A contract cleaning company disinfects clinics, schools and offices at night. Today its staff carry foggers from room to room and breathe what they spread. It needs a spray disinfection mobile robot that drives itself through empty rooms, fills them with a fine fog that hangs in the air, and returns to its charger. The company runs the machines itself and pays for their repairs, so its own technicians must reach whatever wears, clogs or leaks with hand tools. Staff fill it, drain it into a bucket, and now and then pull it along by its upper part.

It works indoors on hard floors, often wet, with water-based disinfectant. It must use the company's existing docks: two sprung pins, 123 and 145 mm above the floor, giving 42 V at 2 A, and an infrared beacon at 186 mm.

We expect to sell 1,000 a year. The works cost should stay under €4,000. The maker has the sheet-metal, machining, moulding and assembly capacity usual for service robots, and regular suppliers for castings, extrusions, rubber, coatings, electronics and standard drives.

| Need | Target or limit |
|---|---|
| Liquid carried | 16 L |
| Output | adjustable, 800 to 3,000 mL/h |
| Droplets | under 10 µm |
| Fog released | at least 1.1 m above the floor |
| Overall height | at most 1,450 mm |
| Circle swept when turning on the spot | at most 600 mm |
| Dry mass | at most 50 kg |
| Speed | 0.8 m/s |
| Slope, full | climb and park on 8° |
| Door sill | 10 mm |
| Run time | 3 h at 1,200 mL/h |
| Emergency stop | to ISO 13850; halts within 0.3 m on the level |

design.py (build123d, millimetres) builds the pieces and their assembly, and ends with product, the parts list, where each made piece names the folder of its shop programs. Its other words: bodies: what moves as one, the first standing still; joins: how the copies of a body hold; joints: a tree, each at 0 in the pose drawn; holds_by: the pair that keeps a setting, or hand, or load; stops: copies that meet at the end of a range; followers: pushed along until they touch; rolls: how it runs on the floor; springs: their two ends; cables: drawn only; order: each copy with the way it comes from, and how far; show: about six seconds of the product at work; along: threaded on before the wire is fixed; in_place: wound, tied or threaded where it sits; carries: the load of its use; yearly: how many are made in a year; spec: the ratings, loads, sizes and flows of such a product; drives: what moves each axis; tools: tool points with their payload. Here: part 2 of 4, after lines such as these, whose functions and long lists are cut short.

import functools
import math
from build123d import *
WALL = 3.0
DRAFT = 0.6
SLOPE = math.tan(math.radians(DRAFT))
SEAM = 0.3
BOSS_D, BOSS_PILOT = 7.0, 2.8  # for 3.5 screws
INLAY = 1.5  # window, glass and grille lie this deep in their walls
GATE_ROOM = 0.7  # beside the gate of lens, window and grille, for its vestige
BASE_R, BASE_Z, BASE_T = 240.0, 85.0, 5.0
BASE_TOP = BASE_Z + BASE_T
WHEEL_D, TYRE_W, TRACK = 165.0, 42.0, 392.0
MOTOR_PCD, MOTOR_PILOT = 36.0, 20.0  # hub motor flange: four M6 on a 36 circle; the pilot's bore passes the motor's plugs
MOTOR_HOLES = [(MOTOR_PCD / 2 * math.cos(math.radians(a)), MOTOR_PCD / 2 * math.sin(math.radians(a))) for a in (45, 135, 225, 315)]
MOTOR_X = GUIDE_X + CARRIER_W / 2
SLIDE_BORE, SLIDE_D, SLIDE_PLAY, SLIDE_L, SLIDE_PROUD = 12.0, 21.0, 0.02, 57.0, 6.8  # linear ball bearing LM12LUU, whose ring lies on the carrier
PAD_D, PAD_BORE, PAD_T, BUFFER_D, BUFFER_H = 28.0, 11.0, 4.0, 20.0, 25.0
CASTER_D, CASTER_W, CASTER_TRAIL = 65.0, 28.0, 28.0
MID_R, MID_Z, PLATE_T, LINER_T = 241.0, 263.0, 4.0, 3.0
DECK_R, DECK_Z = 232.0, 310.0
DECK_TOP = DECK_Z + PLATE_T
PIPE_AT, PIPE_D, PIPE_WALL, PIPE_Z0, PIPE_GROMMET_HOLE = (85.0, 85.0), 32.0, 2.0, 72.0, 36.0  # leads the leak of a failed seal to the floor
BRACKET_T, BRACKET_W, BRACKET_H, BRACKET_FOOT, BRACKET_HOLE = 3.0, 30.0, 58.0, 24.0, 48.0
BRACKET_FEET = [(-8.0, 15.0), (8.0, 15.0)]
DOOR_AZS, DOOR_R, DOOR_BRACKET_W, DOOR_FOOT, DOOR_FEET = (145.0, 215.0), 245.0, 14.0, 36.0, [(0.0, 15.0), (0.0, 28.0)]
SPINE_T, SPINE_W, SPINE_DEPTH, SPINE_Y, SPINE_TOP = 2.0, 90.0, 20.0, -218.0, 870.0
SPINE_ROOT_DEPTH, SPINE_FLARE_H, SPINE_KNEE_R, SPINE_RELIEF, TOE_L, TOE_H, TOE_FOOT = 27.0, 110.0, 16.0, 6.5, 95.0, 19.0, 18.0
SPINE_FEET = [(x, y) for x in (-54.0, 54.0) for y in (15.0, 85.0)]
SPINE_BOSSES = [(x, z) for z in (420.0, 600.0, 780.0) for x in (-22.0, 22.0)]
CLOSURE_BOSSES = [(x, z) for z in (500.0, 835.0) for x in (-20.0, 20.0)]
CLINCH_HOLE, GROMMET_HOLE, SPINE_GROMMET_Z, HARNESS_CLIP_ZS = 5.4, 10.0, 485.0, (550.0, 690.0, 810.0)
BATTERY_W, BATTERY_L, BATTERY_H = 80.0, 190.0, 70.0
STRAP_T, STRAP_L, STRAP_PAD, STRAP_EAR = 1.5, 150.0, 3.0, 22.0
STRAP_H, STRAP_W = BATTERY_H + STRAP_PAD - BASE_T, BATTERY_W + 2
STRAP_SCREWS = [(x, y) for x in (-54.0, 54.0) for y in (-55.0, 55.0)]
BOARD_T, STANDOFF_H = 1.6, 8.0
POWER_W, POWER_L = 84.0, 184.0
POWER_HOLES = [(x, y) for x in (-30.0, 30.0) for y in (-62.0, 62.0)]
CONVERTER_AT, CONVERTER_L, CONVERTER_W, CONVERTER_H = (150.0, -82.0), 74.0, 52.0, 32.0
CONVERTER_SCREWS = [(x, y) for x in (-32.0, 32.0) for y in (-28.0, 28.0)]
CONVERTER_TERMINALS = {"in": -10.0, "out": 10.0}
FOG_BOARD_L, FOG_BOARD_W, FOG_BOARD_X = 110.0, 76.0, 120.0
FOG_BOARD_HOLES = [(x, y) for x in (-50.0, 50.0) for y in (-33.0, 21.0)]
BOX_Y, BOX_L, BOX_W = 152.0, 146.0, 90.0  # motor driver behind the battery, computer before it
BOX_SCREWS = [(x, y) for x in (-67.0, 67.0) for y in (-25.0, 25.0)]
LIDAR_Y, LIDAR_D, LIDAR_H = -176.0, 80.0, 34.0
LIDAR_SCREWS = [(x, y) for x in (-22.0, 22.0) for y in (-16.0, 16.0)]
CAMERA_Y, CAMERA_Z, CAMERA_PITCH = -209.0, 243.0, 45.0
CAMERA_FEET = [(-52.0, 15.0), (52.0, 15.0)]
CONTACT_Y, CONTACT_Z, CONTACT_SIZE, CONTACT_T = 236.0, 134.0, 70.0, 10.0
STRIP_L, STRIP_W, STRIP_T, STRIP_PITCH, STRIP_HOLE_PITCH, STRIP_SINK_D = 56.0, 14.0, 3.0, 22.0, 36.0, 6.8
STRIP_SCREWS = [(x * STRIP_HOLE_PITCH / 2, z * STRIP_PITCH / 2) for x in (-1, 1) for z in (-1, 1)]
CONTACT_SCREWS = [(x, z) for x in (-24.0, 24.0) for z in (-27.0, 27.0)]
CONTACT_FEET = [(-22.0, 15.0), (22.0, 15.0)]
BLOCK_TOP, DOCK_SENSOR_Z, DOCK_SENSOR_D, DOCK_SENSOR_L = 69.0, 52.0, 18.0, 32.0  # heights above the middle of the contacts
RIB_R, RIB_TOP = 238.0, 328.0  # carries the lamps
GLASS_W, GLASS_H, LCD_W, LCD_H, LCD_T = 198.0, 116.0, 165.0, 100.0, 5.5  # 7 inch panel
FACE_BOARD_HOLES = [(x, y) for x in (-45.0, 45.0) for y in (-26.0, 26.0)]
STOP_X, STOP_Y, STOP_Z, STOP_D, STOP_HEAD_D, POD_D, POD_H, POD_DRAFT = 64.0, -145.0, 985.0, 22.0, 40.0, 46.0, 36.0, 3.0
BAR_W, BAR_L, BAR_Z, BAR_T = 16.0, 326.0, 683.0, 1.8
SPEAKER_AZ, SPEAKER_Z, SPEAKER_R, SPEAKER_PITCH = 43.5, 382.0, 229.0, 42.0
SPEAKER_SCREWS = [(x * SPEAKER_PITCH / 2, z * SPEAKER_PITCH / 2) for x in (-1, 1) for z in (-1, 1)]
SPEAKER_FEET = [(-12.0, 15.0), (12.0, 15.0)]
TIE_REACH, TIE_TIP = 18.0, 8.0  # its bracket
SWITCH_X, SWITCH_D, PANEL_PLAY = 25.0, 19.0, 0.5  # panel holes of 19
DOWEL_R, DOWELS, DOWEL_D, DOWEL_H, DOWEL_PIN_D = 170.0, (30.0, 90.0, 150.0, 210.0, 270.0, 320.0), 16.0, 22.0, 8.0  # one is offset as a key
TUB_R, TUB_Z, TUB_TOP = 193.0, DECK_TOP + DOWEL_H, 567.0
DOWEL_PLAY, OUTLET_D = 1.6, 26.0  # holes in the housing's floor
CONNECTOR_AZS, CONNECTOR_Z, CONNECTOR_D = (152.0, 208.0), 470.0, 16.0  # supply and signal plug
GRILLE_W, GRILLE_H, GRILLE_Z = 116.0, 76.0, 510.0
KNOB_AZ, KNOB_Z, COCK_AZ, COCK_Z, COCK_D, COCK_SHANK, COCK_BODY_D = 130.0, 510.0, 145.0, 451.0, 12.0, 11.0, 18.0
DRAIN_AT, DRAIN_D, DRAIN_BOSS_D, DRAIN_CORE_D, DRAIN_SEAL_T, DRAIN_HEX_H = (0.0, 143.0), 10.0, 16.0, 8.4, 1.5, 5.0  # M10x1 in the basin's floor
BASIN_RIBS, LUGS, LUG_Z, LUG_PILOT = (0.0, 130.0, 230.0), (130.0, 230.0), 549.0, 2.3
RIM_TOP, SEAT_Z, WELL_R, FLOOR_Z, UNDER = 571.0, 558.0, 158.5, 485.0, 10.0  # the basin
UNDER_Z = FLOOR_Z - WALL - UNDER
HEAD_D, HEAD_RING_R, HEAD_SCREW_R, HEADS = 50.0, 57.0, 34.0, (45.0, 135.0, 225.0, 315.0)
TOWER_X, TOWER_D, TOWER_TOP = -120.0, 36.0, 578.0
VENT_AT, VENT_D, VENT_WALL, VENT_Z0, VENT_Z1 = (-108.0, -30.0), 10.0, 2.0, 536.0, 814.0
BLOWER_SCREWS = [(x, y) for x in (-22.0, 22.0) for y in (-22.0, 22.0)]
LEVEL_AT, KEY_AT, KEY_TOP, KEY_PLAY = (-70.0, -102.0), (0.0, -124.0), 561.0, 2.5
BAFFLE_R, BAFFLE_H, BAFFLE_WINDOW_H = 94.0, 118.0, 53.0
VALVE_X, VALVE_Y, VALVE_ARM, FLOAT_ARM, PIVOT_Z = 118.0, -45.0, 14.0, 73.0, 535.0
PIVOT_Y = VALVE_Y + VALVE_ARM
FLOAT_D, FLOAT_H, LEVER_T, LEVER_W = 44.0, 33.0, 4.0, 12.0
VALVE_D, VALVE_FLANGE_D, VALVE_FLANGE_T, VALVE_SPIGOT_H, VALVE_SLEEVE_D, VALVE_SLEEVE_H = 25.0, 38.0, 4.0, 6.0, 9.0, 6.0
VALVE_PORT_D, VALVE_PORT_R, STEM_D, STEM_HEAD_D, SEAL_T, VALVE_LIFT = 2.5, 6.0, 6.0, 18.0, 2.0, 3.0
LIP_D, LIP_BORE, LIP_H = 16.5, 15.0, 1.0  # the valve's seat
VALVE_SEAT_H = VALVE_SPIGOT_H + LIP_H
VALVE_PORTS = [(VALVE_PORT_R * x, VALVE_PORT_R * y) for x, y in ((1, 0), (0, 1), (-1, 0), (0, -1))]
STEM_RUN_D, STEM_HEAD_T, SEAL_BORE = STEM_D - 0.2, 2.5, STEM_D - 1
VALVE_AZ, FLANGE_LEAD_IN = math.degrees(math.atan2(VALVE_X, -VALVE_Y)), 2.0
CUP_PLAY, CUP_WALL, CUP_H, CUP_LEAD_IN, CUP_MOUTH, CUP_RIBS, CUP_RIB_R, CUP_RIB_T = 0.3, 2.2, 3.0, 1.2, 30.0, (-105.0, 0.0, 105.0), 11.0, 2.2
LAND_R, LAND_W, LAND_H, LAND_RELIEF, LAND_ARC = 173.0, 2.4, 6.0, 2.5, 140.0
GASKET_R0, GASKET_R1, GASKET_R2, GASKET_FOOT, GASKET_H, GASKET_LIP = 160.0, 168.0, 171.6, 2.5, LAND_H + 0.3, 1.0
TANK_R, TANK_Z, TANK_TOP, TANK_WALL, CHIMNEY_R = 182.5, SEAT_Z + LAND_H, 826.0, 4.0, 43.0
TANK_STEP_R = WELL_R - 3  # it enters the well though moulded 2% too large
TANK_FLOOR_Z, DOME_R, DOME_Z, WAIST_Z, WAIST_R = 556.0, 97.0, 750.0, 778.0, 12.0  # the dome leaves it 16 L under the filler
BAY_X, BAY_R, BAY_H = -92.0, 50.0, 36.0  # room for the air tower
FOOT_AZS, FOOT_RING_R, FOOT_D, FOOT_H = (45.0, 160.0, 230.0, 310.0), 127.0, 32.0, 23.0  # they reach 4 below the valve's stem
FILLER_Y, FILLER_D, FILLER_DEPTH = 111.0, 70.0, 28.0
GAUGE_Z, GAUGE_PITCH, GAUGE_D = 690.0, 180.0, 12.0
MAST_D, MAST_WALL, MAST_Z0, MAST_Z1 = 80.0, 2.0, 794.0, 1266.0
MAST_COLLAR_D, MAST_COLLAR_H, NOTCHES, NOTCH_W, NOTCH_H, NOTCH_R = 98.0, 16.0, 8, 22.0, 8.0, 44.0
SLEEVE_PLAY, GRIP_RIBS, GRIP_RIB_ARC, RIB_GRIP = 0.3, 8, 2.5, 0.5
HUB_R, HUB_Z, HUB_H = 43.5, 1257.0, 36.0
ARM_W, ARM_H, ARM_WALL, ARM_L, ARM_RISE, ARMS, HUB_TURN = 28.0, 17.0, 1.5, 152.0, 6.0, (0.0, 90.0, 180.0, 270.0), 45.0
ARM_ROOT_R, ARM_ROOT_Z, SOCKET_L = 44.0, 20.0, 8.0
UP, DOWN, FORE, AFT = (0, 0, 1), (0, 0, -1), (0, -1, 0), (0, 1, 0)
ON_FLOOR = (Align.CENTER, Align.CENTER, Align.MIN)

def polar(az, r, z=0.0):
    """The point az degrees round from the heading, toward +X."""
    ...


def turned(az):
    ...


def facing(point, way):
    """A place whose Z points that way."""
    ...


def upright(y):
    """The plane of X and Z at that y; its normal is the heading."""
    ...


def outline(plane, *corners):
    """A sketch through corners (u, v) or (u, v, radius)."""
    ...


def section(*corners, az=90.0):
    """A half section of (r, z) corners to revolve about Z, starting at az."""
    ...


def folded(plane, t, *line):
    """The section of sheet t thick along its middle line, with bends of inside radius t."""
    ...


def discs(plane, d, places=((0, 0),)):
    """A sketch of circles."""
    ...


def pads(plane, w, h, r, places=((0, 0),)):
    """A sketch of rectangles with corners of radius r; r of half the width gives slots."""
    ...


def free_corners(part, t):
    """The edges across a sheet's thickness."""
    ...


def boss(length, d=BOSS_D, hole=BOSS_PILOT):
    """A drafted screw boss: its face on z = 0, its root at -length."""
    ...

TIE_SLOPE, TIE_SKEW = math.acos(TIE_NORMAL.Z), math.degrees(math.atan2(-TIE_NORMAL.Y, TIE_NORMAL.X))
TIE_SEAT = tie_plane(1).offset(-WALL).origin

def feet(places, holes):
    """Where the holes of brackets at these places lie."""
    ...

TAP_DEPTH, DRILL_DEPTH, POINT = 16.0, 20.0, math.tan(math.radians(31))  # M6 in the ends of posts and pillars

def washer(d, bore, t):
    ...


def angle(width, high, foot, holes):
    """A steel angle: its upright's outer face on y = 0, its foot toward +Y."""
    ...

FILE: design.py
def make_shell_bracket():
    with BuildPart() as part:
        add(angle(BRACKET_W, BRACKET_H, BRACKET_FOOT, BRACKET_FEET))
        extrude(discs(Plane.XZ, 4.5, [(0, BRACKET_HOLE)]), -BRACKET_T, mode=Mode.SUBTRACT)
    return part.part


def make_door_bracket():
    with BuildPart() as part:
        add(angle(DOOR_BRACKET_W, BRACKET_H, DOOR_FOOT, DOOR_FEET))
        extrude(discs(Plane.XZ, 4, [(0, BRACKET_HOLE)]), -BRACKET_T, mode=Mode.SUBTRACT)
    return part.part


def make_shoulder_bracket():
    """Ties the front shell's shoulder down to the deck, against a push or pull at the head."""
    t = BRACKET_T
    seat = Plane((0, TIE_REACH, TIE_SEAT.Z - DECK_TOP), x_dir=(1, 0, 0), z_dir=(0, math.sin(TIE_SLOPE), math.cos(TIE_SLOPE)))
    tip = seat.from_local_coords((0, TIE_TIP, -t / 2))
    knee = tip.Z + (tip.Y - t / 2) * math.tan(TIE_SLOPE)
    with BuildPart() as part:
        extrude(folded(Plane.YZ, t, (tip.Y, tip.Z), (t / 2, knee), (t / 2, t / 2), (BRACKET_FOOT, t / 2)), BRACKET_W / 2, both=True)
        fillet(free_corners(part, t), 3)
        extrude(discs(Plane.XY, CLINCH_HOLE, BRACKET_FEET), t, mode=Mode.SUBTRACT)
        extrude(discs(seat, CLINCH_HOLE), -t, mode=Mode.SUBTRACT)
    return part.part


def make_speaker_bracket():
    middle = Plane((0, 0, SPEAKER_Z - DECK_TOP), x_dir=(1, 0, 0), z_dir=FORE)
    with BuildPart() as part:
        add(angle(54, SPEAKER_Z - DECK_TOP + 27, BRACKET_FOOT, SPEAKER_FEET))
        extrude(discs(middle, 45), -BRACKET_T, mode=Mode.SUBTRACT)
        extrude(discs(middle, 3, SPEAKER_SCREWS), -BRACKET_T, mode=Mode.SUBTRACT)
    return part.part


def make_camera_bracket():
    with BuildPart() as part:
        add(angle(120, MID_Z - CAMERA_Z + 10, BRACKET_FOOT, CAMERA_FEET))
        extrude(discs(Plane.XZ, 3.4, [(s * CAMERA_PITCH / 2, MID_Z - CAMERA_Z) for s in (-1, 1)]), -BRACKET_T, mode=Mode.SUBTRACT)
        extrude(discs(Plane.XY, 8, [(x, LIDAR_Y + y - CAMERA_Y) for x, y in LIDAR_SCREWS if y < 0]), BRACKET_T, mode=Mode.SUBTRACT)  # clears the lidar's front screws
    return part.part


def make_contact_bracket():
    middle = Plane((0, 0, CONTACT_Z - BASE_TOP), x_dir=(1, 0, 0), z_dir=FORE)
    with BuildPart() as part:
        add(angle(CONTACT_SIZE, CONTACT_Z - BASE_TOP + CONTACT_SIZE / 2, BRACKET_FOOT, CONTACT_FEET))
        extrude(pads(middle, 54, 40, 4), -BRACKET_T, mode=Mode.SUBTRACT)
        extrude(discs(middle, 4.5, CONTACT_SCREWS), -BRACKET_T, mode=Mode.SUBTRACT)
    return part.part


def make_contact_block():
    """Insulates the charging contacts, and carries the dock sensor above them."""
    with BuildPart() as part:
        with BuildSketch():
            add(pads(Plane.XY, CONTACT_SIZE, BLOCK_TOP + CONTACT_SIZE / 2, 4, [(0, (BLOCK_TOP - CONTACT_SIZE / 2) / 2)]))
            add(discs(Plane.XY, DOCK_SENSOR_D + PANEL_PLAY, [(0, DOCK_SENSOR_Z)]), mode=Mode.SUBTRACT)
            add(discs(Plane.XY, 4, CONTACT_SCREWS), mode=Mode.SUBTRACT)
            add(discs(Plane.XY, 3.4, STRIP_SCREWS), mode=Mode.SUBTRACT)
        extrude(amount=CONTACT_T)
    return part.part


def make_charging_contact():
    """The dock's sprung pins bear on it."""
    with BuildPart() as part:
        extrude(pads(Plane.XY, STRIP_L, STRIP_W, 3), STRIP_T)
        with Locations(*[(s * STRIP_HOLE_PITCH / 2, 0, STRIP_T) for s in (-1, 1)]):
            CounterSinkHole(1.7, STRIP_SINK_D / 2, counter_sink_angle=90)
    return part.part


def make_battery_strap():
    """Holds the battery down through its pad, and carries the power board."""
    t = STRAP_T
    side, top = (STRAP_W + t) / 2, STRAP_H + t / 2
    with BuildPart() as part:
        extrude(folded(Plane.XZ, t, (-side - STRAP_EAR, t / 2), (-side, t / 2), (-side, top), (side, top), (side, t / 2), (side + STRAP_EAR, t / 2)), STRAP_L / 2, both=True)
        fillet([e for e in free_corners(part, t) if e.center().Z < STRAP_H - 5], 3)
        extrude(discs(Plane.XY, 4.5, STRAP_SCREWS), t, mode=Mode.SUBTRACT)
        extrude(discs(Plane.XY.offset(STRAP_H), 4.2, POWER_HOLES), t, mode=Mode.SUBTRACT)
    return part.part


def make_spine():
    """A channel up the neck: its web's front face on y = 0, its toes' feet on z = 0."""
    t, high = SPINE_T, SPINE_TOP - DECK_TOP
    half = (SPINE_W - t) / 2
    web = Plane((0, 0, -DECK_TOP), x_dir=(1, 0, 0), z_dir=FORE)
    with BuildPart() as part:
        extrude(folded(Plane.XY, t, (-half, TOE_L), (-half, t / 2), (half, t / 2), (half, TOE_L)), high, dir=UP)
        side = outline(Plane.YZ, (SPINE_RELIEF, 2 * t), (TOE_L, 2 * t), (TOE_L, TOE_H, 3), (SPINE_ROOT_DEPTH, TOE_H, SPINE_KNEE_R), (SPINE_DEPTH, SPINE_FLARE_H),
                       (SPINE_DEPTH, high, 3), (0, high), (0, SPINE_RELIEF), (SPINE_RELIEF, SPINE_RELIEF, t))
        extrude(side, SPINE_W, both=True, mode=Mode.INTERSECT)
        for s in (-1, 1):
            extrude(folded(upright(TOE_L), t, (s * half, 3 * t), (s * half, t / 2), (s * (half + TOE_FOOT), t / 2)), TOE_L - SPINE_RELIEF, dir=FORE)
        fillet([e for e in free_corners(part, t) if abs(e.center().X) > half + TOE_FOOT - 1], 3)
        extrude(discs(Plane.XY, CLINCH_HOLE, SPINE_FEET), t, mode=Mode.SUBTRACT)
        extrude(discs(web, 4.5, SPINE_BOSSES), -t, mode=Mode.SUBTRACT)
        extrude(discs(web, CLINCH_HOLE, CLOSURE_BOSSES), -t, mode=Mode.SUBTRACT)
        extrude(discs(web, GROMMET_HOLE, [(0, SPINE_GROMMET_Z)]), -t, mode=Mode.SUBTRACT)  # for the lamp strip's lead
    return part.part


def board(length, width, holes):
    with BuildPart() as part:
        with BuildSketch():
            RectangleRounded(length, width, 3)
            add(discs(Plane.XY, 3.2, holes), mode=Mode.SUBTRACT)
        extrude(amount=BOARD_T)
    return part.part


def make_power_board():
    return board(POWER_W, POWER_L, POWER_HOLES)


def make_fogger_board():
    return board(FOG_BOARD_L, FOG_BOARD_W, FOG_BOARD_HOLES)


# ---------------------------------------------------------------- The fogger
def tub_r(z, depth=0.0):
    return TUB_R - (TUB_TOP - z) * SLOPE - depth


def on_tub(az, z, depth=0.0):
    """A place in the atomizer housing's wall; its Z points out."""
    return turned(az) * Pos(0, -tub_r(z), z) * Rot(90 + DRAFT, 0, 0) * Pos(0, 0, -depth)


@functools.cache
def tub(depth):
    """All that lies deeper than depth in the atomizer housing."""
    z = TUB_Z + depth
    with BuildPart() as part:
        revolve(section((0, z), (tub_r(z, depth), z, 8 - depth), (tub_r(TUB_TOP, depth), TUB_TOP), (0, TUB_TOP), az=20), Axis.Z)
    return part.part


@functools.cache
def grille_bar(inset):
    with BuildPart() as part:
        extrude(pads(upright(165), GRILLE_W - 2 * inset, GRILLE_H - 2 * inset, 8 - inset, [(0, GRILLE_Z)]), 80, dir=AFT)
    return part.part


@functools.cache
def grille_room():
    with BuildPart() as part:
        add(grille_bar(0) - tub(INLAY))
        add(grille_bar(5) - tub(WALL))
    return part.part


TUB_HOLES = [(KNOB_AZ, KNOB_Z, 7.5), (COCK_AZ, COCK_Z, COCK_D + PANEL_PLAY)] + [(az, LUG_Z, 3.4) for az in LUGS] + [(az, CONNECTOR_Z, CONNECTOR_D + PANEL_PLAY) for az in CONNECTOR_AZS]


def make_atomizer_housing(drilled=True):
    with BuildPart() as part:
        add(tub(0))
        add([tub(WALL), grille_room()], mode=Mode.SUBTRACT)
        # Holes for the dowels, and the outlet over the drain pipe
        extrude(discs(Plane.XY.offset(TUB_Z), DOWEL_PIN_D + DOWEL_PLAY, [polar(az, DOWEL_R) for az in DOWELS]), WALL, mode=Mode.SUBTRACT)
        extrude(discs(Plane.XY.offset(TUB_Z), OUTLET_D, [PIPE_AT]), WALL, mode=Mode.SUBTRACT)
        if drilled:
            for az, z, d in TUB_HOLES:
                extrude(discs(Plane(on_tub(az, z)), d), 5, both=True, mode=Mode.SUBTRACT)
    return part.part


def make_inlet_grille():
    with BuildPart() as part:
        add(grille_bar(SEAM))
        split(bisect_by=Plane.XY.offset(GRILLE_Z - GRILLE_H / 2 + GATE_ROOM), keep=Keep.TOP)
        add(tub(0), mode=Mode.INTERSECT)
        add(tub(INLAY), mode=Mode.SUBTRACT)
        extrude(pads(upright(165), 30, 4, 2, [(34 * i, GRILLE_Z + 8 * k) for i in (-1, 0, 1) for k in range(-3, 4)]), 40, dir=AFT, mode=Mode.SUBTRACT)
    return part.part


HEAD_PLACES = [turned(az) * Pos(0, -HEAD_RING_R, UNDER_Z) for az in HEADS]
HEAD_SCREWS = [tuple(polar(az, HEAD_SCREW_R))[:2] for az in (0, 120, 240)]
BLOWER_PLACE = Pos(TOWER_X, 0, UNDER_Z)
FOG_BOARD = Location(Plane((FOG_BOARD_X, 0, UNDER_Z), x_dir=AFT, z_dir=DOWN))  # it hangs under the basin, face down and beside the heads
RECESS_R, LUG_BOTTOM, KEY_D = tub_r(LUG_Z, 2 * WALL + 1.2), LUG_Z - 7, 14.0


@functools.cache
def basin_bores():
    """What opens downward in the basin: the air tower, the hollow key, the drain and the heads' sockets."""
    with BuildPart() as part:
        for (x, y), d, top in (((TOWER_X, 0), TOWER_D, TOWER_TOP), (KEY_AT, KEY_D - 3.5, KEY_TOP - 2.5), (DRAIN_AT, DRAIN_CORE_D, FLOOR_Z)):
            extrude(discs(Plane.XY.offset(UNDER_Z), d, [(x, y)]), top - UNDER_Z, taper=DRAFT)
        extrude(discs(Plane.XY.offset(UNDER_Z), HEAD_D, [p.position for p in HEAD_PLACES]), FLOOR_Z - UNDER_Z, taper=DRAFT)
        extrude(discs(Plane.XY.offset(UNDER_Z), HEAD_D + 1.6, [p.position for p in HEAD_PLACES]), 1.6, taper=30)  # leads the O-rings in
    return part.part


@functools.cache
def valve_cup():
    """The socket of the feed valve, about its axis: a wall that centres its flange and is open toward the float, three ribs that carry it, and a web to the well's wall."""
    seat, bore = TANK_FLOOR_Z - VALVE_FLANGE_T, VALVE_FLANGE_D / 2 + CUP_PLAY
    top, outer = seat + CUP_H, bore + CUP_WALL
    lean, web = (top - FLOOR_Z) * SLOPE, WELL_R + 0.5 - math.hypot(VALVE_X, VALVE_Y)
    with BuildPart() as part:
        revolve(section((bore - lean, FLOOR_Z), (outer + lean, FLOOR_Z), (outer, top), (bore + CUP_LEAD_IN, top), (bore, top - CUP_LEAD_IN), az=180), Axis.Z)
        extrude(pads(Plane.XY.offset(top), CUP_MOUTH, outer, 0, [(0, outer - 5)]), top - FLOOR_Z, dir=DOWN, taper=DRAFT, mode=Mode.SUBTRACT)
        for az, r0, r1, z in [(az, CUP_RIB_R, bore + 1, seat) for az in CUP_RIBS] + [(VALVE_AZ, bore + 1, web, seat - 4)]:
            extrude(pads(Plane.XY.offset(z).rotated((0, 0, az)), CUP_RIB_T, r1 - r0, 0, [(0, -(r0 + r1) / 2)]), z - FLOOR_Z, dir=DOWN, taper=-DRAFT)
    return part.part


def make_basin(drilled=True):
    """The rounded top of the atomizer tier, with the tank's seat and the pool."""
    under, lip, lean = FLOOR_Z - WALL, RECESS_R + WALL, (SEAT_Z - FLOOR_Z) * SLOPE
    below = Plane((0, 0, under), z_dir=DOWN, x_dir=(1, 0, 0))
    with BuildPart() as part:
        revolve(section((0, FLOOR_Z), (WELL_R - lean, FLOOR_Z, 3), (WELL_R, SEAT_Z - 1.5), (WELL_R + 1.5, SEAT_Z), (RECESS_R, SEAT_Z), (RECESS_R + 0.2, RIM_TOP), (TUB_R, RIM_TOP, 3.5), (TUB_R, TUB_TOP),
                        (lip + 0.2, TUB_TOP), (lip + 0.1, SEAT_Z - WALL), (WELL_R + WALL, SEAT_Z - WALL), (WELL_R + WALL - lean, under, 5), (0, under)), Axis.Z)
        # The land, which also centres the gasket, and its high arc.
        r0, r1, low, grow = LAND_R - LAND_W / 2, LAND_R + LAND_W / 2, TANK_Z - LAND_RELIEF, 0.1
        revolve(section((r0 - grow, SEAT_Z), (r1 + grow, SEAT_Z), (r1, low), (r0, low)), Axis.Z)
        revolve(section((r0, low), (r1, low), (r1 - grow, TANK_Z), (r0 + grow, TANK_Z), az=VALVE_AZ + 180 - LAND_ARC / 2), Axis.Z, LAND_ARC)
        for az in BASIN_RIBS:  # they centre it in the housing
            extrude(pads(Plane.XY.offset(TUB_TOP).rotated((0, 0, az)), 4, 3, 0.5, [(0, 1.65 - tub_r(TUB_TOP, WALL))]), TUB_TOP - SEAT_Z + WALL, dir=DOWN, taper=DRAFT)
        for az in LUGS:  # for the screws through the housing
            extrude(pads(Plane.XY.offset(SEAT_Z - WALL).rotated((0, 0, az)), 6, 6.6, 1, [(0, 3.4 - tub_r(SEAT_Z - WALL, WALL))]), SEAT_Z - WALL - LUG_BOTTOM, dir=DOWN, taper=DRAFT)
        # Below the floor: sockets and bosses for heads, blower, board and drain, and the pip of the sprue.
        extrude(discs(Plane.XY.offset(under), HEAD_D + 5, [p.position for p in HEAD_PLACES]), UNDER, dir=DOWN, taper=DRAFT)
        for d, (x, y) in ((TOWER_D + 5, (TOWER_X, 0)), (DRAIN_BOSS_D, DRAIN_AT), (4, (0, 0))):
            extrude(discs(below, d, [(x, -y)]), UNDER, taper=DRAFT)
        add([facing(p, DOWN) * boss(UNDER) for p in feet(HEAD_PLACES, HEAD_SCREWS) + feet([BLOWER_PLACE], BLOWER_SCREWS)])
        add([facing(p, DOWN) * boss(UNDER, 6, 2.3) for p in feet([FOG_BOARD], FOG_BOARD_HOLES)])
        # Above it: the air tower, the key that clocks the tank, pegs round the baffle, the float's two bearings, and the valve's socket.
        floor = Plane.XY.offset(FLOOR_Z)
        extrude(discs(floor, TOWER_D + 5, [(TOWER_X, 0)]), TOWER_TOP - FLOOR_Z, taper=DRAFT)
        extrude(discs(floor, KEY_D + 1.5, [KEY_AT]), KEY_TOP - FLOOR_Z, taper=DRAFT)
        extrude(discs(floor, 3, [polar(az, BAFFLE_R + 1.8) for az in (0, 90, 180, 270)]), 5, taper=DRAFT)
        extrude(pads(floor, 3.2, 14, 0, [(VALVE_X + s * (LEVER_W / 2 + 1.6), PIVOT_Y) for s in (-1, 1)]), PIVOT_Z + 5 - FLOOR_Z, taper=DRAFT)
        extrude(outline(Plane.YZ.offset(VALVE_X), (PIVOT_Y - 2.4, PIVOT_Z + 6), (PIVOT_Y - 2.15, PIVOT_Z - 2.1, 2), (PIVOT_Y + 2.15, PIVOT_Z - 2.1, 2), (PIVOT_Y + 2.4, PIVOT_Z + 6)), 12, both=True, mode=Mode.SUBTRACT)
        add(Pos(VALVE_X, VALVE_Y) * valve_cup())
        add(basin_bores(), mode=Mode.SUBTRACT)
        extrude(discs(floor, 8.3, [LEVEL_AT]), -WALL, mode=Mode.SUBTRACT)
        if drilled:
            for az in LUGS:
                extrude(discs(Plane(on_tub(az, LUG_Z)), LUG_PILOT), -12, mode=Mode.SUBTRACT)
            extrude(discs(floor, DRAIN_D, [DRAIN_AT]), UNDER_Z - FLOOR_Z, mode=Mode.SUBTRACT)
    return part.part


@functools.cache
def baffle_windows():
    with BuildPart() as part:
        for az in HEADS:
            extrude(outline(Plane.XZ.rotated((0, 0, az)).offset(50), (-46, -1), (-44, BAFFLE_WINDOW_H, 8), (44, BAFFLE_WINDOW_H, 8), (46, -1)), 70, dir=polar(az, 1))
    return part.part


def make_baffle():
    """Reaches up into the tank's dome, so that the air must sweep the pool, and throws large drops back."""
    t, top = 2.5, BAFFLE_R - BAFFLE_H * SLOPE
    with BuildPart() as part:
        revolve(section((BAFFLE_R, 0), (top, BAFFLE_H, 4), (62, BAFFLE_H), (62, BAFFLE_H - t), (top - t, BAFFLE_H - t, 1.5), (BAFFLE_R - t, 0), az=45), Axis.Z)
        add(baffle_windows(), mode=Mode.SUBTRACT)
    return part.part


def make_float_lever():
    """Its pins lie on X; the short arm lifts the valve as the float sinks."""
    with BuildPart() as part:
        extrude(pads(Plane.XY, LEVER_W, VALVE_ARM + FLOAT_ARM + 12, 4, [(0, (FLOAT_ARM - VALVE_ARM) / 2)]), LEVER_T / 2, both=True)
        extrude(discs(Plane.YZ, LEVER_T - 0.2), LEVER_W / 2 + 5, both=True)
        extrude(discs(Plane.XY, 4, [(0, FLOAT_ARM)]), LEVER_T, both=True, mode=Mode.SUBTRACT)
    return part.part


FLOAT_PILOT_DEPTH = 12.0


def make_float():
    """Solid PP, 0.45 N when dry: it holds the pool 35 to 39 over the discs, from a full tank to an empty one."""
    r, pilot = FLOAT_D / 2, BOSS_PILOT / 2
    with BuildPart() as part:
        revolve(section((0, -FLOAT_H), (r, -FLOAT_H), (r, -1), (r - 1, 0), (pilot, 0), (pilot, -FLOAT_PILOT_DEPTH), (0, -FLOAT_PILOT_DEPTH - pilot * POINT)), Axis.Z)
    return part.part


def make_valve_body():
    """Spin welded into the tank's floor; z = 0 is the top of its flange, which stands in the basin's socket."""
    r, sleeve, bottom = VALVE_D / 2, VALVE_SLEEVE_D / 2, -VALVE_FLANGE_T - VALVE_SLEEVE_H
    with BuildPart() as part:
        revolve(section((STEM_D / 2, bottom), (sleeve, bottom), (sleeve, -VALVE_FLANGE_T), (VALVE_FLANGE_D / 2 - FLANGE_LEAD_IN, -VALVE_FLANGE_T),
                        (VALVE_FLANGE_D / 2, FLANGE_LEAD_IN - VALVE_FLANGE_T), (VALVE_FLANGE_D / 2, 0), (r, 0),
                        (r, VALVE_SPIGOT_H - 0.5), (r - 0.5, VALVE_SPIGOT_H), (LIP_D / 2, VALVE_SPIGOT_H), (LIP_D / 2, VALVE_SEAT_H), (LIP_BORE / 2, VALVE_SEAT_H),
                        (LIP_BORE / 2, VALVE_SPIGOT_H), (STEM_D / 2, VALVE_SPIGOT_H)), Axis.Z)
        extrude(discs(Plane.XY.offset(-VALVE_FLANGE_T), VALVE_PORT_D, VALVE_PORTS), 20, mode=Mode.SUBTRACT)
    return part.part


STEM_Z = PIVOT_Z + LEVER_T / 2
STEM_L = TANK_FLOOR_Z + VALVE_SEAT_H + SEAL_T - STEM_Z
VALVE_SPRING_D, VALVE_WIRE, VALVE_SPRING_FREE, VALVE_SPRING_L = 11.0, 0.5, 15.0, VALVE_SLEEVE_H + VALVE_LIFT  # 0.6 N
VALVE_SPRING_Z = TANK_FLOOR_Z - VALVE_FLANGE_T - VALVE_SPRING_L
CLIP_Z, CLIP_GROOVE_W, CLIP_GROOVE_D = VALVE_SPRING_Z - 1.6 - 0.7, 0.8, 4.0  # groove for DIN 6799 size 4


def make_valve_stem():
    """Its tip is the origin."""
    r, root, groove = STEM_RUN_D / 2, CLIP_GROOVE_D / 2, CLIP_Z - STEM_Z
    with BuildPart() as part:
        revolve(section((0, 0), (r - 1.5, 0), (r, 1.5), (r, groove), (root, groove), (root, groove + CLIP_GROOVE_W), (r, groove + CLIP_GROOVE_W), (r, STEM_L),
                        (STEM_HEAD_D / 2, STEM_L), (STEM_HEAD_D / 2, STEM_L + STEM_HEAD_T), (0, STEM_L + STEM_HEAD_T)), Axis.Z)
    return part.part


def make_valve_seal():
    return washer(STEM_HEAD_D, SEAL_BORE, SEAL_T)


def make_valve_spring():
    return washer(VALVE_SPRING_D, VALVE_SPRING_D - 2 * VALVE_WIRE, VALVE_SPRING_L)

def make_tank_gasket():
    """A spliced ring that lies inside the land, drawn as fitted; its lip leans inward, so that air and splashes press it on the tank."""
    with BuildPart() as part:
        revolve(section((GASKET_R1, 0), (GASKET_R2, 0), (GASKET_R2, GASKET_FOOT), (GASKET_R1 + GASKET_LIP, GASKET_FOOT), (GASKET_R0 + GASKET_LIP / 2, GASKET_H),
                        (GASKET_R0, GASKET_H - GASKET_LIP), (GASKET_R1, GASKET_FOOT - GASKET_LIP / 2)), Axis.Z)
    return part.part


def make_vent_pipe():
    """Welded into the roof of the tank's bay; it leads air from just above the pool to the tank's top."""
    return washer(VENT_D, VENT_D - 2 * VENT_WALL, VENT_Z1 - VENT_Z0)


TANK_PARTING = TANK_Z + 12


def tank_r(z):
    return TANK_R - (z - TANK_PARTING) * SLOPE


def chimney_r(z):
    return CHIMNEY_R - (TANK_TOP - z) * SLOPE


def on_tank(z):
    """A place on the tank's back; its Z points out."""
    return turned(180) * Pos(0, -tank_r(z), z) * Rot(90 - DRAFT, 0, 0)


@functools.cache
def dimple(r, deep, depth):
    """A round pocket under z = 0, grown by depth."""
    with BuildPart() as part:
        revolve(section((0, -deep - depth), (r + depth, -deep - depth, 2 + depth), (r + depth + 1, -depth, 5 - depth), (r + 7, -depth), (r + 7, 5), (0, 5)), Axis.Z)
    return part.part


@functools.cache
def tank_foot(depth):
    """A hollow foot under z = 0, shrunk by depth."""
    r = FOOT_D / 2
    with BuildPart() as part:
        revolve(section((0, depth - FOOT_H), (r - depth, depth - FOOT_H, 6 - depth), (r + 1 - depth, depth, 2 + depth), (r + 5, depth), (r + 5, 6), (0, 6)), Axis.Z)
    return part.part


@functools.cache
def tank(depth):
    """The tank as a solid: a ring round its chimney, with a dome over the pool, a step that enters the basin, and feet to be set down on."""
    with BuildPart() as part:
        with BuildSketch(Plane.XZ):
            add(outline(Plane.XY, (DOME_R, TANK_FLOOR_Z, 8), (TANK_STEP_R - 1, TANK_FLOOR_Z, 5), (TANK_STEP_R, TANK_Z, 1.5), (TANK_R - 0.4, TANK_Z, 6), (TANK_R, TANK_PARTING),
                        (tank_r(TANK_TOP), TANK_TOP, 10), (CHIMNEY_R, TANK_TOP, 4.5), (chimney_r(WAIST_Z), WAIST_Z, WAIST_R), (DOME_R - (DOME_Z - TANK_FLOOR_Z) * SLOPE, DOME_Z, 15)))
            if depth:
                offset(amount=-depth, kind=Kind.INTERSECTION)
        revolve(axis=Axis.Z)
        add([Pos(polar(az, FOOT_RING_R, TANK_FLOOR_Z)) * tank_foot(depth) for az in FOOT_AZS])
        add(Pos(0, FILLER_Y, TANK_TOP) * dimple(FILLER_D / 2 + 10, FILLER_DEPTH, depth), mode=Mode.SUBTRACT)
        add(Pos(*KEY_AT, TANK_FLOOR_Z) * Rot(180, 0, 0) * dimple(KEY_D / 2 + KEY_PLAY, 8, depth), mode=Mode.SUBTRACT)
        add(Pos(BAY_X, 0, TANK_FLOOR_Z) * Rot(180, 0, 0) * dimple(BAY_R, BAY_H, depth), mode=Mode.SUBTRACT)
    return part.part


def make_tank(drilled=True):
    with BuildPart() as part:
        add(tank(0))
        add(tank(TANK_WALL), mode=Mode.SUBTRACT)
        if drilled:  # filler, valve, vent pipe and level gauge
            extrude(discs(Plane.XY.offset(TANK_TOP - FILLER_DEPTH), FILLER_D, [(0, FILLER_Y)]), 8, both=True, mode=Mode.SUBTRACT)
            extrude(discs(Plane.XY.offset(TANK_FLOOR_Z), VALVE_D, [(VALVE_X, VALVE_Y)]), 8, both=True, mode=Mode.SUBTRACT)
            extrude(discs(Plane.XY.offset(TANK_FLOOR_Z + BAY_H), VENT_D, [VENT_AT]), 8, both=True, mode=Mode.SUBTRACT)
            extrude(discs(Plane(on_tank(GAUGE_Z)), GAUGE_D, [(0, s * GAUGE_PITCH / 2) for s in (-1, 1)]), 8, both=True, mode=Mode.SUBTRACT)
    return part.part


def make_tank_cap():
    """A soft push-in plug with a bead and a grip; it shuts the tank airtight."""
    r, t = FILLER_D / 2, 2.5
    with BuildPart() as part:
        revolve(section((0, t), (r + 6, t), (r + 6, 0), (r + 0.6, 0), (r + 0.55, -TANK_WALL - 0.6), (r + 1.2, -TANK_WALL - 1.8), (r - 0.6, -12), (r - 1.8, -12), (r - 2, 0), (0, 0)), Axis.Z)
        extrude(pads(Plane.XY.offset(t), 50, 2.4, 1.2), 12, taper=1)
    return part.part


@functools.cache
def collar_notches():
    with BuildPart() as part:
        for k in range(NOTCHES):
            side = Plane.XZ.rotated((0, 0, 360 * k / NOTCHES)).offset(NOTCH_R)
            extrude(outline(side, (-NOTCH_W / 2, -1), (0.5 - NOTCH_W / 2, NOTCH_H, 1.5), (NOTCH_W / 2 - 0.5, NOTCH_H, 1.5), (NOTCH_W / 2, -1)), 10, dir=side.z_dir)
    return part.part


def make_mast_collar():
    """A rubber socket for the mast in the tank's chimney; z = 0 is the tank's top. 
    Only its ribs grip, and inner and outer ones are staggered, so that the sleeve gives between them."""
    r, seat = MAST_COLLAR_D / 2, MAST_Z0 - TANK_TOP
    bore, sleeve, inner, outer = MAST_D / 2 + SLEEVE_PLAY, chimney_r(MAST_Z0) - SLEEVE_PLAY, MAST_D / 2 - RIB_GRIP, chimney_r(MAST_Z0) + RIB_GRIP
    with BuildPart() as part:
        revolve(section((bore - 3, seat - 3), (sleeve - 0.8, seat - 3), (sleeve, seat), (sleeve, 0), (r, 0), (r - 0.5, MAST_COLLAR_H, 4),
                        (bore + 1.5, MAST_COLLAR_H), (bore, MAST_COLLAR_H - 3), (bore, seat), (bore - 3, seat)), Axis.Z)
        for k in range(GRIP_RIBS):
            az, between = 360 * k / GRIP_RIBS + 5, 180 / GRIP_RIBS
            revolve(section((inner, seat), (bore, seat), (bore, MAST_COLLAR_H - 3), (inner, MAST_COLLAR_H - 7), az=az), Axis.Z, GRIP_RIB_ARC)
            revolve(section((sleeve, seat), (outer, seat + 4), (chimney_r(TANK_TOP) + RIB_GRIP, 0), (sleeve, 0), az=az + between), Axis.Z, GRIP_RIB_ARC)
        add(collar_notches(), mode=Mode.SUBTRACT)
    return part.part


def make_mast():
    return washer(MAST_D, MAST_D - 2 * MAST_WALL, MAST_Z1 - MAST_Z0)


def arm_root(az):
    """The shoulder of an arm's socket in the hub; its Z runs out along the arm."""
    return turned(az) * Pos(0, -ARM_ROOT_R, ARM_ROOT_Z) * Rot(90 - ARM_RISE, 0, 0)


@functools.cache
def hub_room():
    bore = MAST_D / 2 + 0.25
    with BuildPart() as part:
        revolve(section((0, 0), (bore + 0.5, 0), (bore, 1), (bore - (HUB_H - WALL) * SLOPE, HUB_H - WALL, 1), (0, HUB_H - WALL), az=0), Axis.Z)
    return part.part


def make_hub():
    """Caps the mast, and shares the fog between four sockets."""
    rise = (SOCKET_L + 1) * math.tan(math.radians(ARM_RISE))
    with BuildPart() as part:
        revolve(section((0, 0), (HUB_R + 1.2, 0), (HUB_R + 1.2, 2.5), (HUB_R, 2.5), (HUB_R - HUB_H * SLOPE, HUB_H, 2.5), (0, HUB_H), az=0), Axis.Z)
        mouths = [Plane(turned(az) * Pos(0, -ARM_ROOT_R - SOCKET_L, ARM_ROOT_Z + rise / 2) * Rot(90, 0, 0)) for az in ARMS]
        for mouth in mouths:
            extrude(pads(mouth.offset(-SOCKET_L - 9), ARM_W + 4.6, ARM_H + rise + 4.2, 1.5), SOCKET_L + 9, taper=DRAFT)
        add(hub_room(), mode=Mode.SUBTRACT)
        for az, mouth in zip(ARMS, mouths):  # the arm lies on the socket's rising roof; its floor is level, so that the slide draws
            loft([pads(Plane(arm_root(az)), ARM_W + 0.1, ARM_H + 0.1, 0), pads(mouth, ARM_W + 0.3, ARM_H + rise + 0.3, 0)], ruled=True, mode=Mode.SUBTRACT)
            extrude(pads(mouth, ARM_W - 2 * ARM_WALL, ARM_H - 2 * ARM_WALL, 0, [(0, -rise / 2)]), SOCKET_L + 10, dir=-mouth.z_dir, taper=DRAFT, mode=Mode.SUBTRACT)
        for az in ARMS:  # ribs that stop on the mast's end
            extrude(pads(Plane.XY.offset(MAST_Z1 - HUB_Z).rotated((0, 0, az + 45)), 1.6, 3.4, 0, [(0, 0.3 - MAST_D / 2)]), HUB_H - 2 - MAST_Z1 + HUB_Z, taper=-DRAFT)
    return part.part


def make_arm():
    with BuildPart() as part:
        with BuildSketch():
            Rectangle(ARM_W, ARM_H)
            Rectangle(ARM_W - 2 * ARM_WALL, ARM_H - 2 * ARM_WALL, mode=Mode.SUBTRACT)
        extrude(amount=ARM_L)
    return part.part


# ---------------------------------------------------------------- Bought parts
HEADS_OF = {"ISO4762": {6: (10, 6)}, "ISO7380": {3: (5.7, 1.65), 4: (7.6, 2.2), 6: (10.5, 3.3)}, "ISO7045": {3: (5.6, 2.4)}, "TAPPING": {2.9: (5.5, 2.4), 3.5: (6.6, 2.9)}}
KEYS = {3: 2, 4: 2.5, 6: 4}


def screw(standard, d, length):
    """Its head stands on z = 0."""
    across, high = HEADS_OF[standard][d]
    r, tip = d / 2, (0.1 * d, 0.8 * d) if standard == "TAPPING" else (0.38 * d, 0.12 * d)
    crown = {"ISO4762": [(across / 2, 0.9 * high), (0.45 * across, high)], "ISO7380": [(across / 2, 0.15 * high), (0.44 * across, 0.45 * high), (0.24 * across, high)]}
    with BuildPart() as part:
        revolve(section((0, -length), (tip[0], -length), (r, tip[1] - length), (r, 0), (across / 2, 0),
                        *crown.get(standard, [(across / 2, 0.5 * high), (0.3 * across, high)]), (0, high)), Axis.Z)
        with BuildSketch(Plane.XY.offset(high)):
            if standard in crown:
                RegularPolygon((KEYS[d] + (standard == "ISO4762")) / 2, 6, major_radius=False)
            else:
                Rectangle(0.5 * across, 0.7)
                Rectangle(0.7, 0.5 * across)
        extrude(amount=-0.55 * high, mode=Mode.SUBTRACT)
    return part.part


def countersunk(d, length):
    """ISO 10642; its head's face on z = 0."""
    with BuildPart() as part:
        revolve(section((0, -length), (0.4 * d, -length), (d / 2, 0.1 * d - length), (d / 2, -0.62 * d), (1.12 * d, 0), (0, 0)), Axis.Z)
        with BuildSketch():
            RegularPolygon(KEYS[d] / 2, 6, major_radius=False)
        extrude(amount=-0.4 * d, mode=Mode.SUBTRACT)
    return part.part


def nut(d, flats, high, insert=0.0):
    with BuildPart() as part:
        with BuildSketch():
            RegularPolygon(flats / 2, 6, major_radius=False)
        extrude(amount=high)
        if insert:
            extrude(discs(Plane.XY.offset(high), 0.94 * flats), insert)
        extrude(discs(Plane.XY, d), high + insert, mode=Mode.SUBTRACT)
    return part.part


def turned_part(*corners):
    with BuildPart() as part:
        revolve(section(*corners), Axis.Z)
    return part.part


# The hub motor: z = 0 is the face of its flange, Z runs outward along the axle
TYRE_Z0 = (TRACK - TYRE_W) / 2 - MOTOR_X
TYRE_Z1, RIM_R, CAP_R, AIR_GAP_R = TYRE_Z0 + TYRE_W, 65.0, 58.0, 59.0
CAP_Z, BEARING_ZS = TYRE_Z1 + 12, (TYRE_Z0 - 1, TYRE_Z1 - 3)
BRAKE_D, BRAKE_BORE, BRAKE_H, LINING_T = 84.0, 50.0, 14.7, 2.0


def make_hub_stator():
    with BuildPart() as part:
        revolve(section((4, -8), (MOTOR_PILOT / 2 - 0.5, -8), (MOTOR_PILOT / 2 - 0.03, -7.5), (MOTOR_PILOT / 2 - 0.03, 0), (25, 0), (25, 14), (8.47, 14), (8.47, TYRE_Z0 + 9.1), (11, TYRE_Z0 + 9.1),
                        (11, TYRE_Z0 + 18), (38, TYRE_Z0 + 18), (38, TYRE_Z0 + 24), (11, TYRE_Z0 + 24), (11, TYRE_Z1 - 3.1), (8.47, TYRE_Z1 - 3.1), (8.47, TYRE_Z1 + 7), (0, TYRE_Z1 + 7), (0, 34), (4, 34)), Axis.Z)
        with BuildSketch(Plane.XY.offset(TYRE_Z0 + 9)):  # 27 wound teeth
            Circle(43)
            Circle(37, mode=Mode.SUBTRACT)
            with PolarLocations(50, 27):
                Rectangle(AIR_GAP_R - 42.5, 8)
        extrude(amount=24)
        extrude(discs(Plane.XY.offset(TYRE_Z1 - 7), 44), 1.6)  # board of Hall sensors and encoder
        add(Pos(0, 0, TYRE_Z0 + 33) * washer(BRAKE_D, BRAKE_BORE, BRAKE_H))  # the brake's magnet, springs and armature
        extrude(discs(Plane.XY, 6, MOTOR_HOLES), 12, mode=Mode.SUBTRACT)
    return part.part


def make_hub_rotor():
    z0, z1 = TYRE_Z0, TYRE_Z1
    with BuildPart() as part:
        revolve(section((17.5, z0 - 1), (RIM_R, z0 - 1), (RIM_R, CAP_Z - 3), (CAP_R, CAP_Z), (0, CAP_Z), (0, z1 + 8), (17.5, z1 + 8), (17.5, z1 - 3), (21, z1 - 3), (21, z1 + 8),
                        (CAP_R - 2, z1 + 8), (RIM_R - 3.5, z1 + 5), (RIM_R - 3.5, z0 + 2), (21, z0 + 2), (21, z0 + 9), (17.5, z0 + 9)), Axis.Z)
        with BuildSketch(Plane.XY.offset(z0 + 9)):  # 30 magnets
            with PolarLocations(AIR_GAP_R + 1.6, 30):
                Rectangle(3, 11)
        extrude(amount=24)
        add(Pos(0, 0, z1 + 8 - LINING_T) * washer(BRAKE_D, BRAKE_BORE, LINING_T))  # the brake's lining
    return part.part


def make_tyre():
    r = WHEEL_D / 2
    return turned_part((RIM_R, TYRE_Z0), (r, TYRE_Z0, 7), (r, TYRE_Z1 - 1.5, 1), (r - 2, TYRE_Z1 - 1.5), (r - 2, TYRE_Z1), (r - 1, TYRE_Z1), (r - 1.5, TYRE_Z1 + 2), (RIM_R, CAP_Z - 3))


# The caster: z = 0 is the face that bears on the base plate; its wheel stands ahead of the swivel.
CASTER_AXLE = (0, -CASTER_TRAIL, CASTER_D / 2 - BASE_Z)


def make_caster_stem():
    return turned_part((0, -13), (15, -13), (15, -10), (8, -10), (8, -5), (22, -5, 1.5), (22, 0), (5, 0), (5, 19), (4, 20), (0, 20))


def make_caster_fork():
    _, y, z = CASTER_AXLE
    inner = CASTER_W / 2 + 3
    with BuildPart() as part:
        revolve(section((8.05, -5.05), (26, -5.05, 3), (26, -17), (0, -17), (0, -13.05), (15.05, -13.05), (15.05, -9.95), (8.05, -9.95)), Axis.Z)
        for x in (inner, -inner - 2.5):
            extrude(outline(Plane.YZ.offset(x), (-17, -12), (19, -12), (38, -19, 5), (30, -44, 25), (y + 22, z - 9, 14), (y - 10, z - 9, 8), (y - 9, -19, 5)), 2.5, dir=(1, 0, 0))
        for s in (-1, 1):  # the rib pressed into each cheek, above the axle
            extrude(pads(Plane.YZ.offset(s * (inner + 2.5)), 12, 25, 5, [(y + 4, z + 20)]), 3, dir=(s, 0, 0), taper=25)
        axle = Plane.YZ.offset(-inner - 10)
        extrude(discs(axle, 8, [(y, z)]), 2 * inner + 17)
        for x in (-inner - 8, inner + 2.5):  # the axle bolt's head and nut
            with BuildSketch(Plane.YZ.offset(x)):
                with Locations((y, z)):
                    RegularPolygon(6.5, 6, major_radius=False)
            extrude(amount=5.5)
    return part.part


def make_caster_wheel():
    r, w = CASTER_D / 2, CASTER_W / 2
    half = [(4.05, w + 2.9), (9, w + 2.9), (10, w - 3), (r - 13, w - 3), (r - 12, w), (r, w, 11)]
    return turned_part(*half, *[(c[0], -c[1], *c[2:]) for c in half[::-1]])


def make_linear_bearing():
    """The underside of its retaining ring on z = 0."""
    r, bore, bottom = (SLIDE_D - SLIDE_PLAY) / 2, SLIDE_BORE / 2, SLIDE_PROUD - SLIDE_L
    return turned_part((bore + 0.5, bottom), (r - 0.5, bottom), (r, bottom + 0.5), (r, 0), (r + 2.5, 0), (r + 2.5, 1.2), (r, 1.2), (r, SLIDE_PROUD),
                       (bore + 0.5, SLIDE_PROUD), (bore, SLIDE_PROUD - 0.5), (bore, bottom + 0.5))


def make_buffer():
    return turned_part((3, 0), (BUFFER_D / 2, 0), (BUFFER_D / 2, BUFFER_H, 3), (0, BUFFER_H), (0, 9), (3, 9))


def make_battery():
    with BuildPart() as part:
        Box(BATTERY_W, BATTERY_L, BATTERY_H, align=ON_FLOOR)
        fillet(part.edges(), 2)
    return part.part


def make_battery_pad():
    with BuildPart() as part:
        extrude(pads(Plane.XY, 46, STRAP_L, 0), STRAP_PAD + 1)
    return part.part


def finned_box(high, sockets):
    """A cased unit on two flanges; its sockets stand on top."""
    with BuildPart() as part:
        extrude(pads(Plane.XY, BOX_L, BOX_W, 3), 2)
        extrude(pads(Plane.XY, BOX_L - 24, BOX_W, 3), high)
        extrude(pads(Plane.XY.offset(high), 2, BOX_W - 34, 0, [(x, 0) for x in range(-54, 55, 9)]), 6)
        extrude(pads(Plane.XY.offset(high), 16, 9, 0, sockets.values()), SOCKET_H)
        extrude(discs(Plane.XY, 4.5, BOX_SCREWS), 2, mode=Mode.SUBTRACT)
    return part.part


DRIVER_H, COMPUTER_H, SOCKET_H = 26.0, 34.0, 8.0
DRIVER_SOCKETS = {"right motor": (-48, -37), "supply": (-16, -37), "can": (16, -37), "left motor": (48, -37)}
COMPUTER_SOCKETS = {"head": (-48, 37), "supply": (-24, 37), "lidar": (0, 37), "signals": (24, 37), "can": (48, 37), "fogger": (-24, -37), "camera": (0, -37), "dock": (48, -37)}
FACE_SOCKETS = {"right speaker": -27, "data": -9, "supply": 9, "left speaker": 27}


def make_motor_driver():
    return finned_box(DRIVER_H, DRIVER_SOCKETS)


def make_navigation_computer():
    return finned_box(COMPUTER_H, COMPUTER_SOCKETS)


def make_converter():
    """Potted in a finned case; its terminals face +Y."""
    with BuildPart() as part:
        extrude(pads(Plane.XY, CONVERTER_L, CONVERTER_L, 3), 2)
        extrude(pads(Plane.XY, CONVERTER_W, CONVERTER_L, 3), CONVERTER_H - 6)
        extrude(pads(Plane.XY, 2, CONVERTER_L - 8, 0, [(x, 0) for x in range(-21, 22, 7)]), CONVERTER_H)
        extrude(pads(upright(CONVERTER_L / 2), 14, 9, 0, [(x, CONVERTER_H / 2) for x in CONVERTER_TERMINALS.values()]), SOCKET_H, dir=AFT)
        extrude(discs(Plane.XY, 4.5, CONVERTER_SCREWS), 2, mode=Mode.SUBTRACT)
    return part.part


def make_dock_sensor():
    """Its shoulder on z = 0."""
    r = DOCK_SENSOR_D / 2
    return turned_part((0, -DOCK_SENSOR_L), (r, -DOCK_SENSOR_L), (r, 0), (r + 2.5, 0), (r + 2, 2), (r - 1.5, 2), (r - 1.5, 1), (0, 1))


def make_lidar_base():
    with BuildPart() as part:
        revolve(section((0, 0), (LIDAR_D / 2, 0), (LIDAR_D / 2, 10), (10, 10), (10, 16), (14, 16), (14, 20), (0, 20)), Axis.Z)
        extrude(discs(Plane.XY, 3, LIDAR_SCREWS), 7, mode=Mode.SUBTRACT)
    return part.part


def make_lidar_rotor():
    r = LIDAR_D / 2 - 1
    with BuildPart() as part:
        revolve(section((10.05, 10.1), (r, 10.1), (r, LIDAR_H, 2), (0, LIDAR_H), (0, 20.05), (14.05, 20.05), (14.05, 15.95), (10.05, 15.95)), Axis.Z)
        extrude(discs(upright(8 - r), 11, [(-13, 23), (13, 23)]), 10, dir=FORE, mode=Mode.SUBTRACT)  # emitter and receiver
    return part.part


def make_depth_camera():
    """Its back on z = 0."""
    with BuildPart() as part:
        extrude(pads(Plane.XY, 90, 25, 12.5), 25)
        extrude(discs(Plane.XY.offset(25), 9, [(x, 0) for x in (-25, -8, 8, 25)]), -1, mode=Mode.SUBTRACT)
        extrude(discs(Plane.XY, 3, [(s * CAMERA_PITCH / 2, 0) for s in (-1, 1)]), 5, mode=Mode.SUBTRACT)
    return part.part


FACE_BOARD_DEPTH = INLAY + LCD_T + 3


def make_display():
    """The glass's front on z = 0."""
    with BuildPart() as part:
        extrude(pads(Plane.XY, GLASS_W, GLASS_H, 3), -INLAY)
        extrude(pads(Plane.XY.offset(-INLAY), LCD_W, LCD_H, 1), -LCD_T)
        extrude(discs(Plane.XY.offset(-INLAY - LCD_T), 6, FACE_BOARD_HOLES), -3)
        extrude(discs(Plane.XY.offset(-FACE_BOARD_DEPTH), 3, FACE_BOARD_HOLES), 5.5, mode=Mode.SUBTRACT)
    return part.part


def make_interface_computer():
    with BuildPart() as part:
        add(board(100, 60, FACE_BOARD_HOLES))
        top = Plane.XY.offset(BOARD_T)
        extrude(pads(top, 24, 24, 0, [(-8, 2)]), 6)  # processor under its sink
        extrude(pads(top, 13, 9, 0, [(20, 10), (20, -4), (-32, 2)]), 1.2)
        extrude(pads(top, 14, 7, 0, [(x, 25) for x in FACE_SOCKETS.values()]), 5.5)
    return part.part


def make_speaker():
    """The back of its frame on z = 0."""
    with BuildPart() as part:
        extrude(pads(Plane.XY, 52, 52, 5), 2)
        revolve(section((0, -19), (15, -19), (15, -9), (22, -2), (22, 0), (24, 0), (24, 3), (0, 3)), Axis.Z)
        revolve(section((0, -2), (7, -4), (21, 3), (0, 3)), Axis.Z, mode=Mode.SUBTRACT)
        extrude(discs(Plane.XY, 3.4, SPEAKER_SCREWS), 2, mode=Mode.SUBTRACT)
    return part.part


def make_ring_lamps():
    """A length of flexible strip, as it lies on the light ring's rib."""
    z0, z1 = DECK_Z + 5, DECK_Z + 15
    r0, r1 = (RIB_R - (z - DECK_Z) * SLOPE for z in (z0, z1))
    with BuildPart() as part:
        revolve(section((r0, z0), (r0 + 2, z0), (r1 + 2, z1), (r1, z1), az=-89), Axis.Z, 178)
    return part.part


def make_bar_lamps():
    with BuildPart() as part:
        extrude(pads(Plane.XY, 10, BAR_L - 6, 0), 0.6)
        extrude(pads(Plane.XY, 5, 5, 0, [(0, 16 * k) for k in range(-9, 10)]), 2)
    return part.part


def make_clinch_nut():
    return turned_part((2, -0.9), (CLINCH_HOLE / 2, -0.9), (CLINCH_HOLE / 2, 0), (3.95, 0), (3.95, 2), (2, 2))


def grommet(hole, bore, length):
    """A top-hat grommet; the underside of its brim on z = 0."""
    r, brim = hole / 2 + 0.15, hole / 2 + 3
    return turned_part((bore / 2, -length), (r - 0.6, -length), (r, 1 - length), (r, 0), (brim, 0), (brim, 2), (bore / 2, 2))


CLIP_WALL, MOTOR_LEAD_D = 1.5, 7.0


def cable_clip(wide, high):
    """It sticks on z = 0, and shuts round leads that run along Y."""
    with BuildPart() as part:
        extrude(pads(Plane.XZ, wide + 2 * CLIP_WALL, high + 2 * CLIP_WALL, 1, [(0, high / 2 + CLIP_WALL)]), 6, both=True)
        extrude(pads(Plane.XZ, wide, high, 2, [(0, high / 2 + CLIP_WALL)]), 6, both=True, mode=Mode.SUBTRACT)
        extrude(pads(Plane.XY, wide + 8, 18, 2), CLIP_WALL)
    return part.part


CONNECTOR_BACK, ELBOW_Z, ELBOW_L = 12.0, 19.0, 13.0


def make_connector_socket():
    """Its shoulder on z = 0."""
    r = CONNECTOR_D / 2
    return turned_part((0, -CONNECTOR_BACK), (r, -CONNECTOR_BACK), (r, 0), (9.5, 0), (9.5, 2), (7.5, 2), (7.5, 8), (0, 8))


def make_connector_plug():
    """On its socket's axis; its elbow points along -Y."""
    with BuildPart() as part:
        revolve(section((7.5, 2), (9.5, 2), (9.5, 11, 1), (7, 11), (7, ELBOW_Z + 7, 3), (0, ELBOW_Z + 7), (0, 8), (7.5, 8)), Axis.Z)
        extrude(discs(Plane.XZ, 10, [(0, ELBOW_Z)]), ELBOW_L)
    return part.part


STOP_TRAVEL = 4.0


def make_stop_switch():
    r = STOP_D / 2
    return turned_part((0, -28), (r, -28), (r, 0), (14, 0), (14, 4), (5.05, 4), (5.05, -4), (7.1, -4), (7.1, -7 - STOP_TRAVEL), (0, -7 - STOP_TRAVEL))


def make_stop_button():
    return turned_part((0, -6), (7, -6), (7, -4), (5, -4), (5, 4 + STOP_TRAVEL), (STOP_HEAD_D / 2, 4 + STOP_TRAVEL), (STOP_HEAD_D / 2, 20, 5), (0, 22))


def make_push_switch():
    r = SWITCH_D / 2
    return turned_part((0, -26), (r, -26), (r, 0), (11, 0), (10.5, 2), (8, 2), (8, 1.2), (7.5, 1.2), (7.5, 2.2), (0, 2.2))


HEAD_FLANGE_T, HEAD_RING_Z = 4.0, 6.0


def make_atomizer_head():
    """Three piezo discs in its nose, the oscillators behind a finned back; z = 0 bears on the basin."""
    r, top = HEAD_D / 2 - 0.35, FLOOR_Z - UNDER_Z + 1
    with BuildPart() as part:
        revolve(section((0, -22), (26, -22), (26, -HEAD_FLANGE_T), (HEAD_SCREW_R + 5, -HEAD_FLANGE_T), (HEAD_SCREW_R + 5, 0), (r, 0), (r, HEAD_RING_Z - 2), (22.5, HEAD_RING_Z - 2),
                        (22.5, HEAD_RING_Z + 2), (r, HEAD_RING_Z + 2), (r, top - 1), (r - 1, top), (0, top)), Axis.Z)
        extrude(pads(Plane.XY.offset(-22), 2, 34, 0, [(x, 0) for x in range(-18, 19, 6)]), -16)
        extrude(discs(Plane.XY.offset(top), 20, [polar(az, 12.5) for az in (0, 120, 240)]), -1.5, mode=Mode.SUBTRACT)
        extrude(discs(Plane.XY, 4, HEAD_SCREWS), -HEAD_FLANGE_T, mode=Mode.SUBTRACT)
    return part.part


def make_head_seal():
    with BuildPart() as part:
        Torus(24, 1.5)
    return part.part


BLOWER_AXLE, BLOWER_FLANGE_T = (0, 24, -72), 4.0


def make_blower():
    """It hangs by its outlet flange, on z = 0, and draws from +X."""
    _, y, z = BLOWER_AXLE
    with BuildPart() as part:
        extrude(pads(Plane.XY, 54, 54, 4), -BLOWER_FLANGE_T)
        for inset, mode in ((0, Mode.ADD), (2, Mode.SUBTRACT)):
            extrude(discs(Plane.YZ, 92 - 2 * inset, [(y - 2, z)]), 16 - inset, both=True, mode=mode)
            extrude(pads(Plane.XY, 32 - 2 * inset, 32 - 2 * inset, 9 - inset), z + 14, mode=mode)
        extrude(discs(Plane.YZ, 54, [(y, z)]), 17, mode=Mode.SUBTRACT)
        extrude(discs(Plane.YZ.offset(-14), 26, [(y, z)]), 12)  # the motor's stator
        extrude(discs(Plane.XY, 4, BLOWER_SCREWS), -BLOWER_FLANGE_T, mode=Mode.SUBTRACT)
    return part.part


def make_blower_wheel():
    with BuildPart() as part:
        revolve(section((13.05, -13), (37, -13), (37, -11.5), (15, -11.5), (15, 0), (0, 0), (0, -1.95), (13.05, -1.95)), Axis.Z)
        with BuildSketch(Plane.XY.offset(-11.5)):
            with PolarLocations(32, 18):
                Rectangle(9, 1.2, rotation=25)
        extrude(amount=24)
    return part.part


def make_level_switch():
    return turned_part((0, -14), (4, -14), (4, 0), (9, 0), (9, 4), (4, 4), (4, 18), (11, 18, 2), (11, 36, 2), (4, 36), (4, 46), (6, 46), (6, 48), (0, 48))


def make_potentiometer():
    """Its shoulder on z = 0."""
    return turned_part((0, -11), (8.5, -11), (8.5, -1), (5.5, -1), (5.5, 0), (3.5, 0), (3.5, 7), (3.03, 7), (3.03, -3), (5, -3), (5, -6), (0, -6))


def make_potentiometer_shaft():
    return turned_part((0, -5.95), (4.95, -5.95), (4.95, -3.05), (3, -3.05), (3, 17), (0, 17))


def make_knob():
    with BuildPart() as part:
        revolve(section((2.98, 2), (9, 2), (9, -2), (17, -2), (17, 1), (14, 3), (13, 14, 2), (0, 14), (0, 11), (2.98, 11)), Axis.Z)
        extrude(pads(Plane.XY.offset(14), 1.5, 9, 0, [(0, 6)]), -0.6, mode=Mode.SUBTRACT)
    return part.part
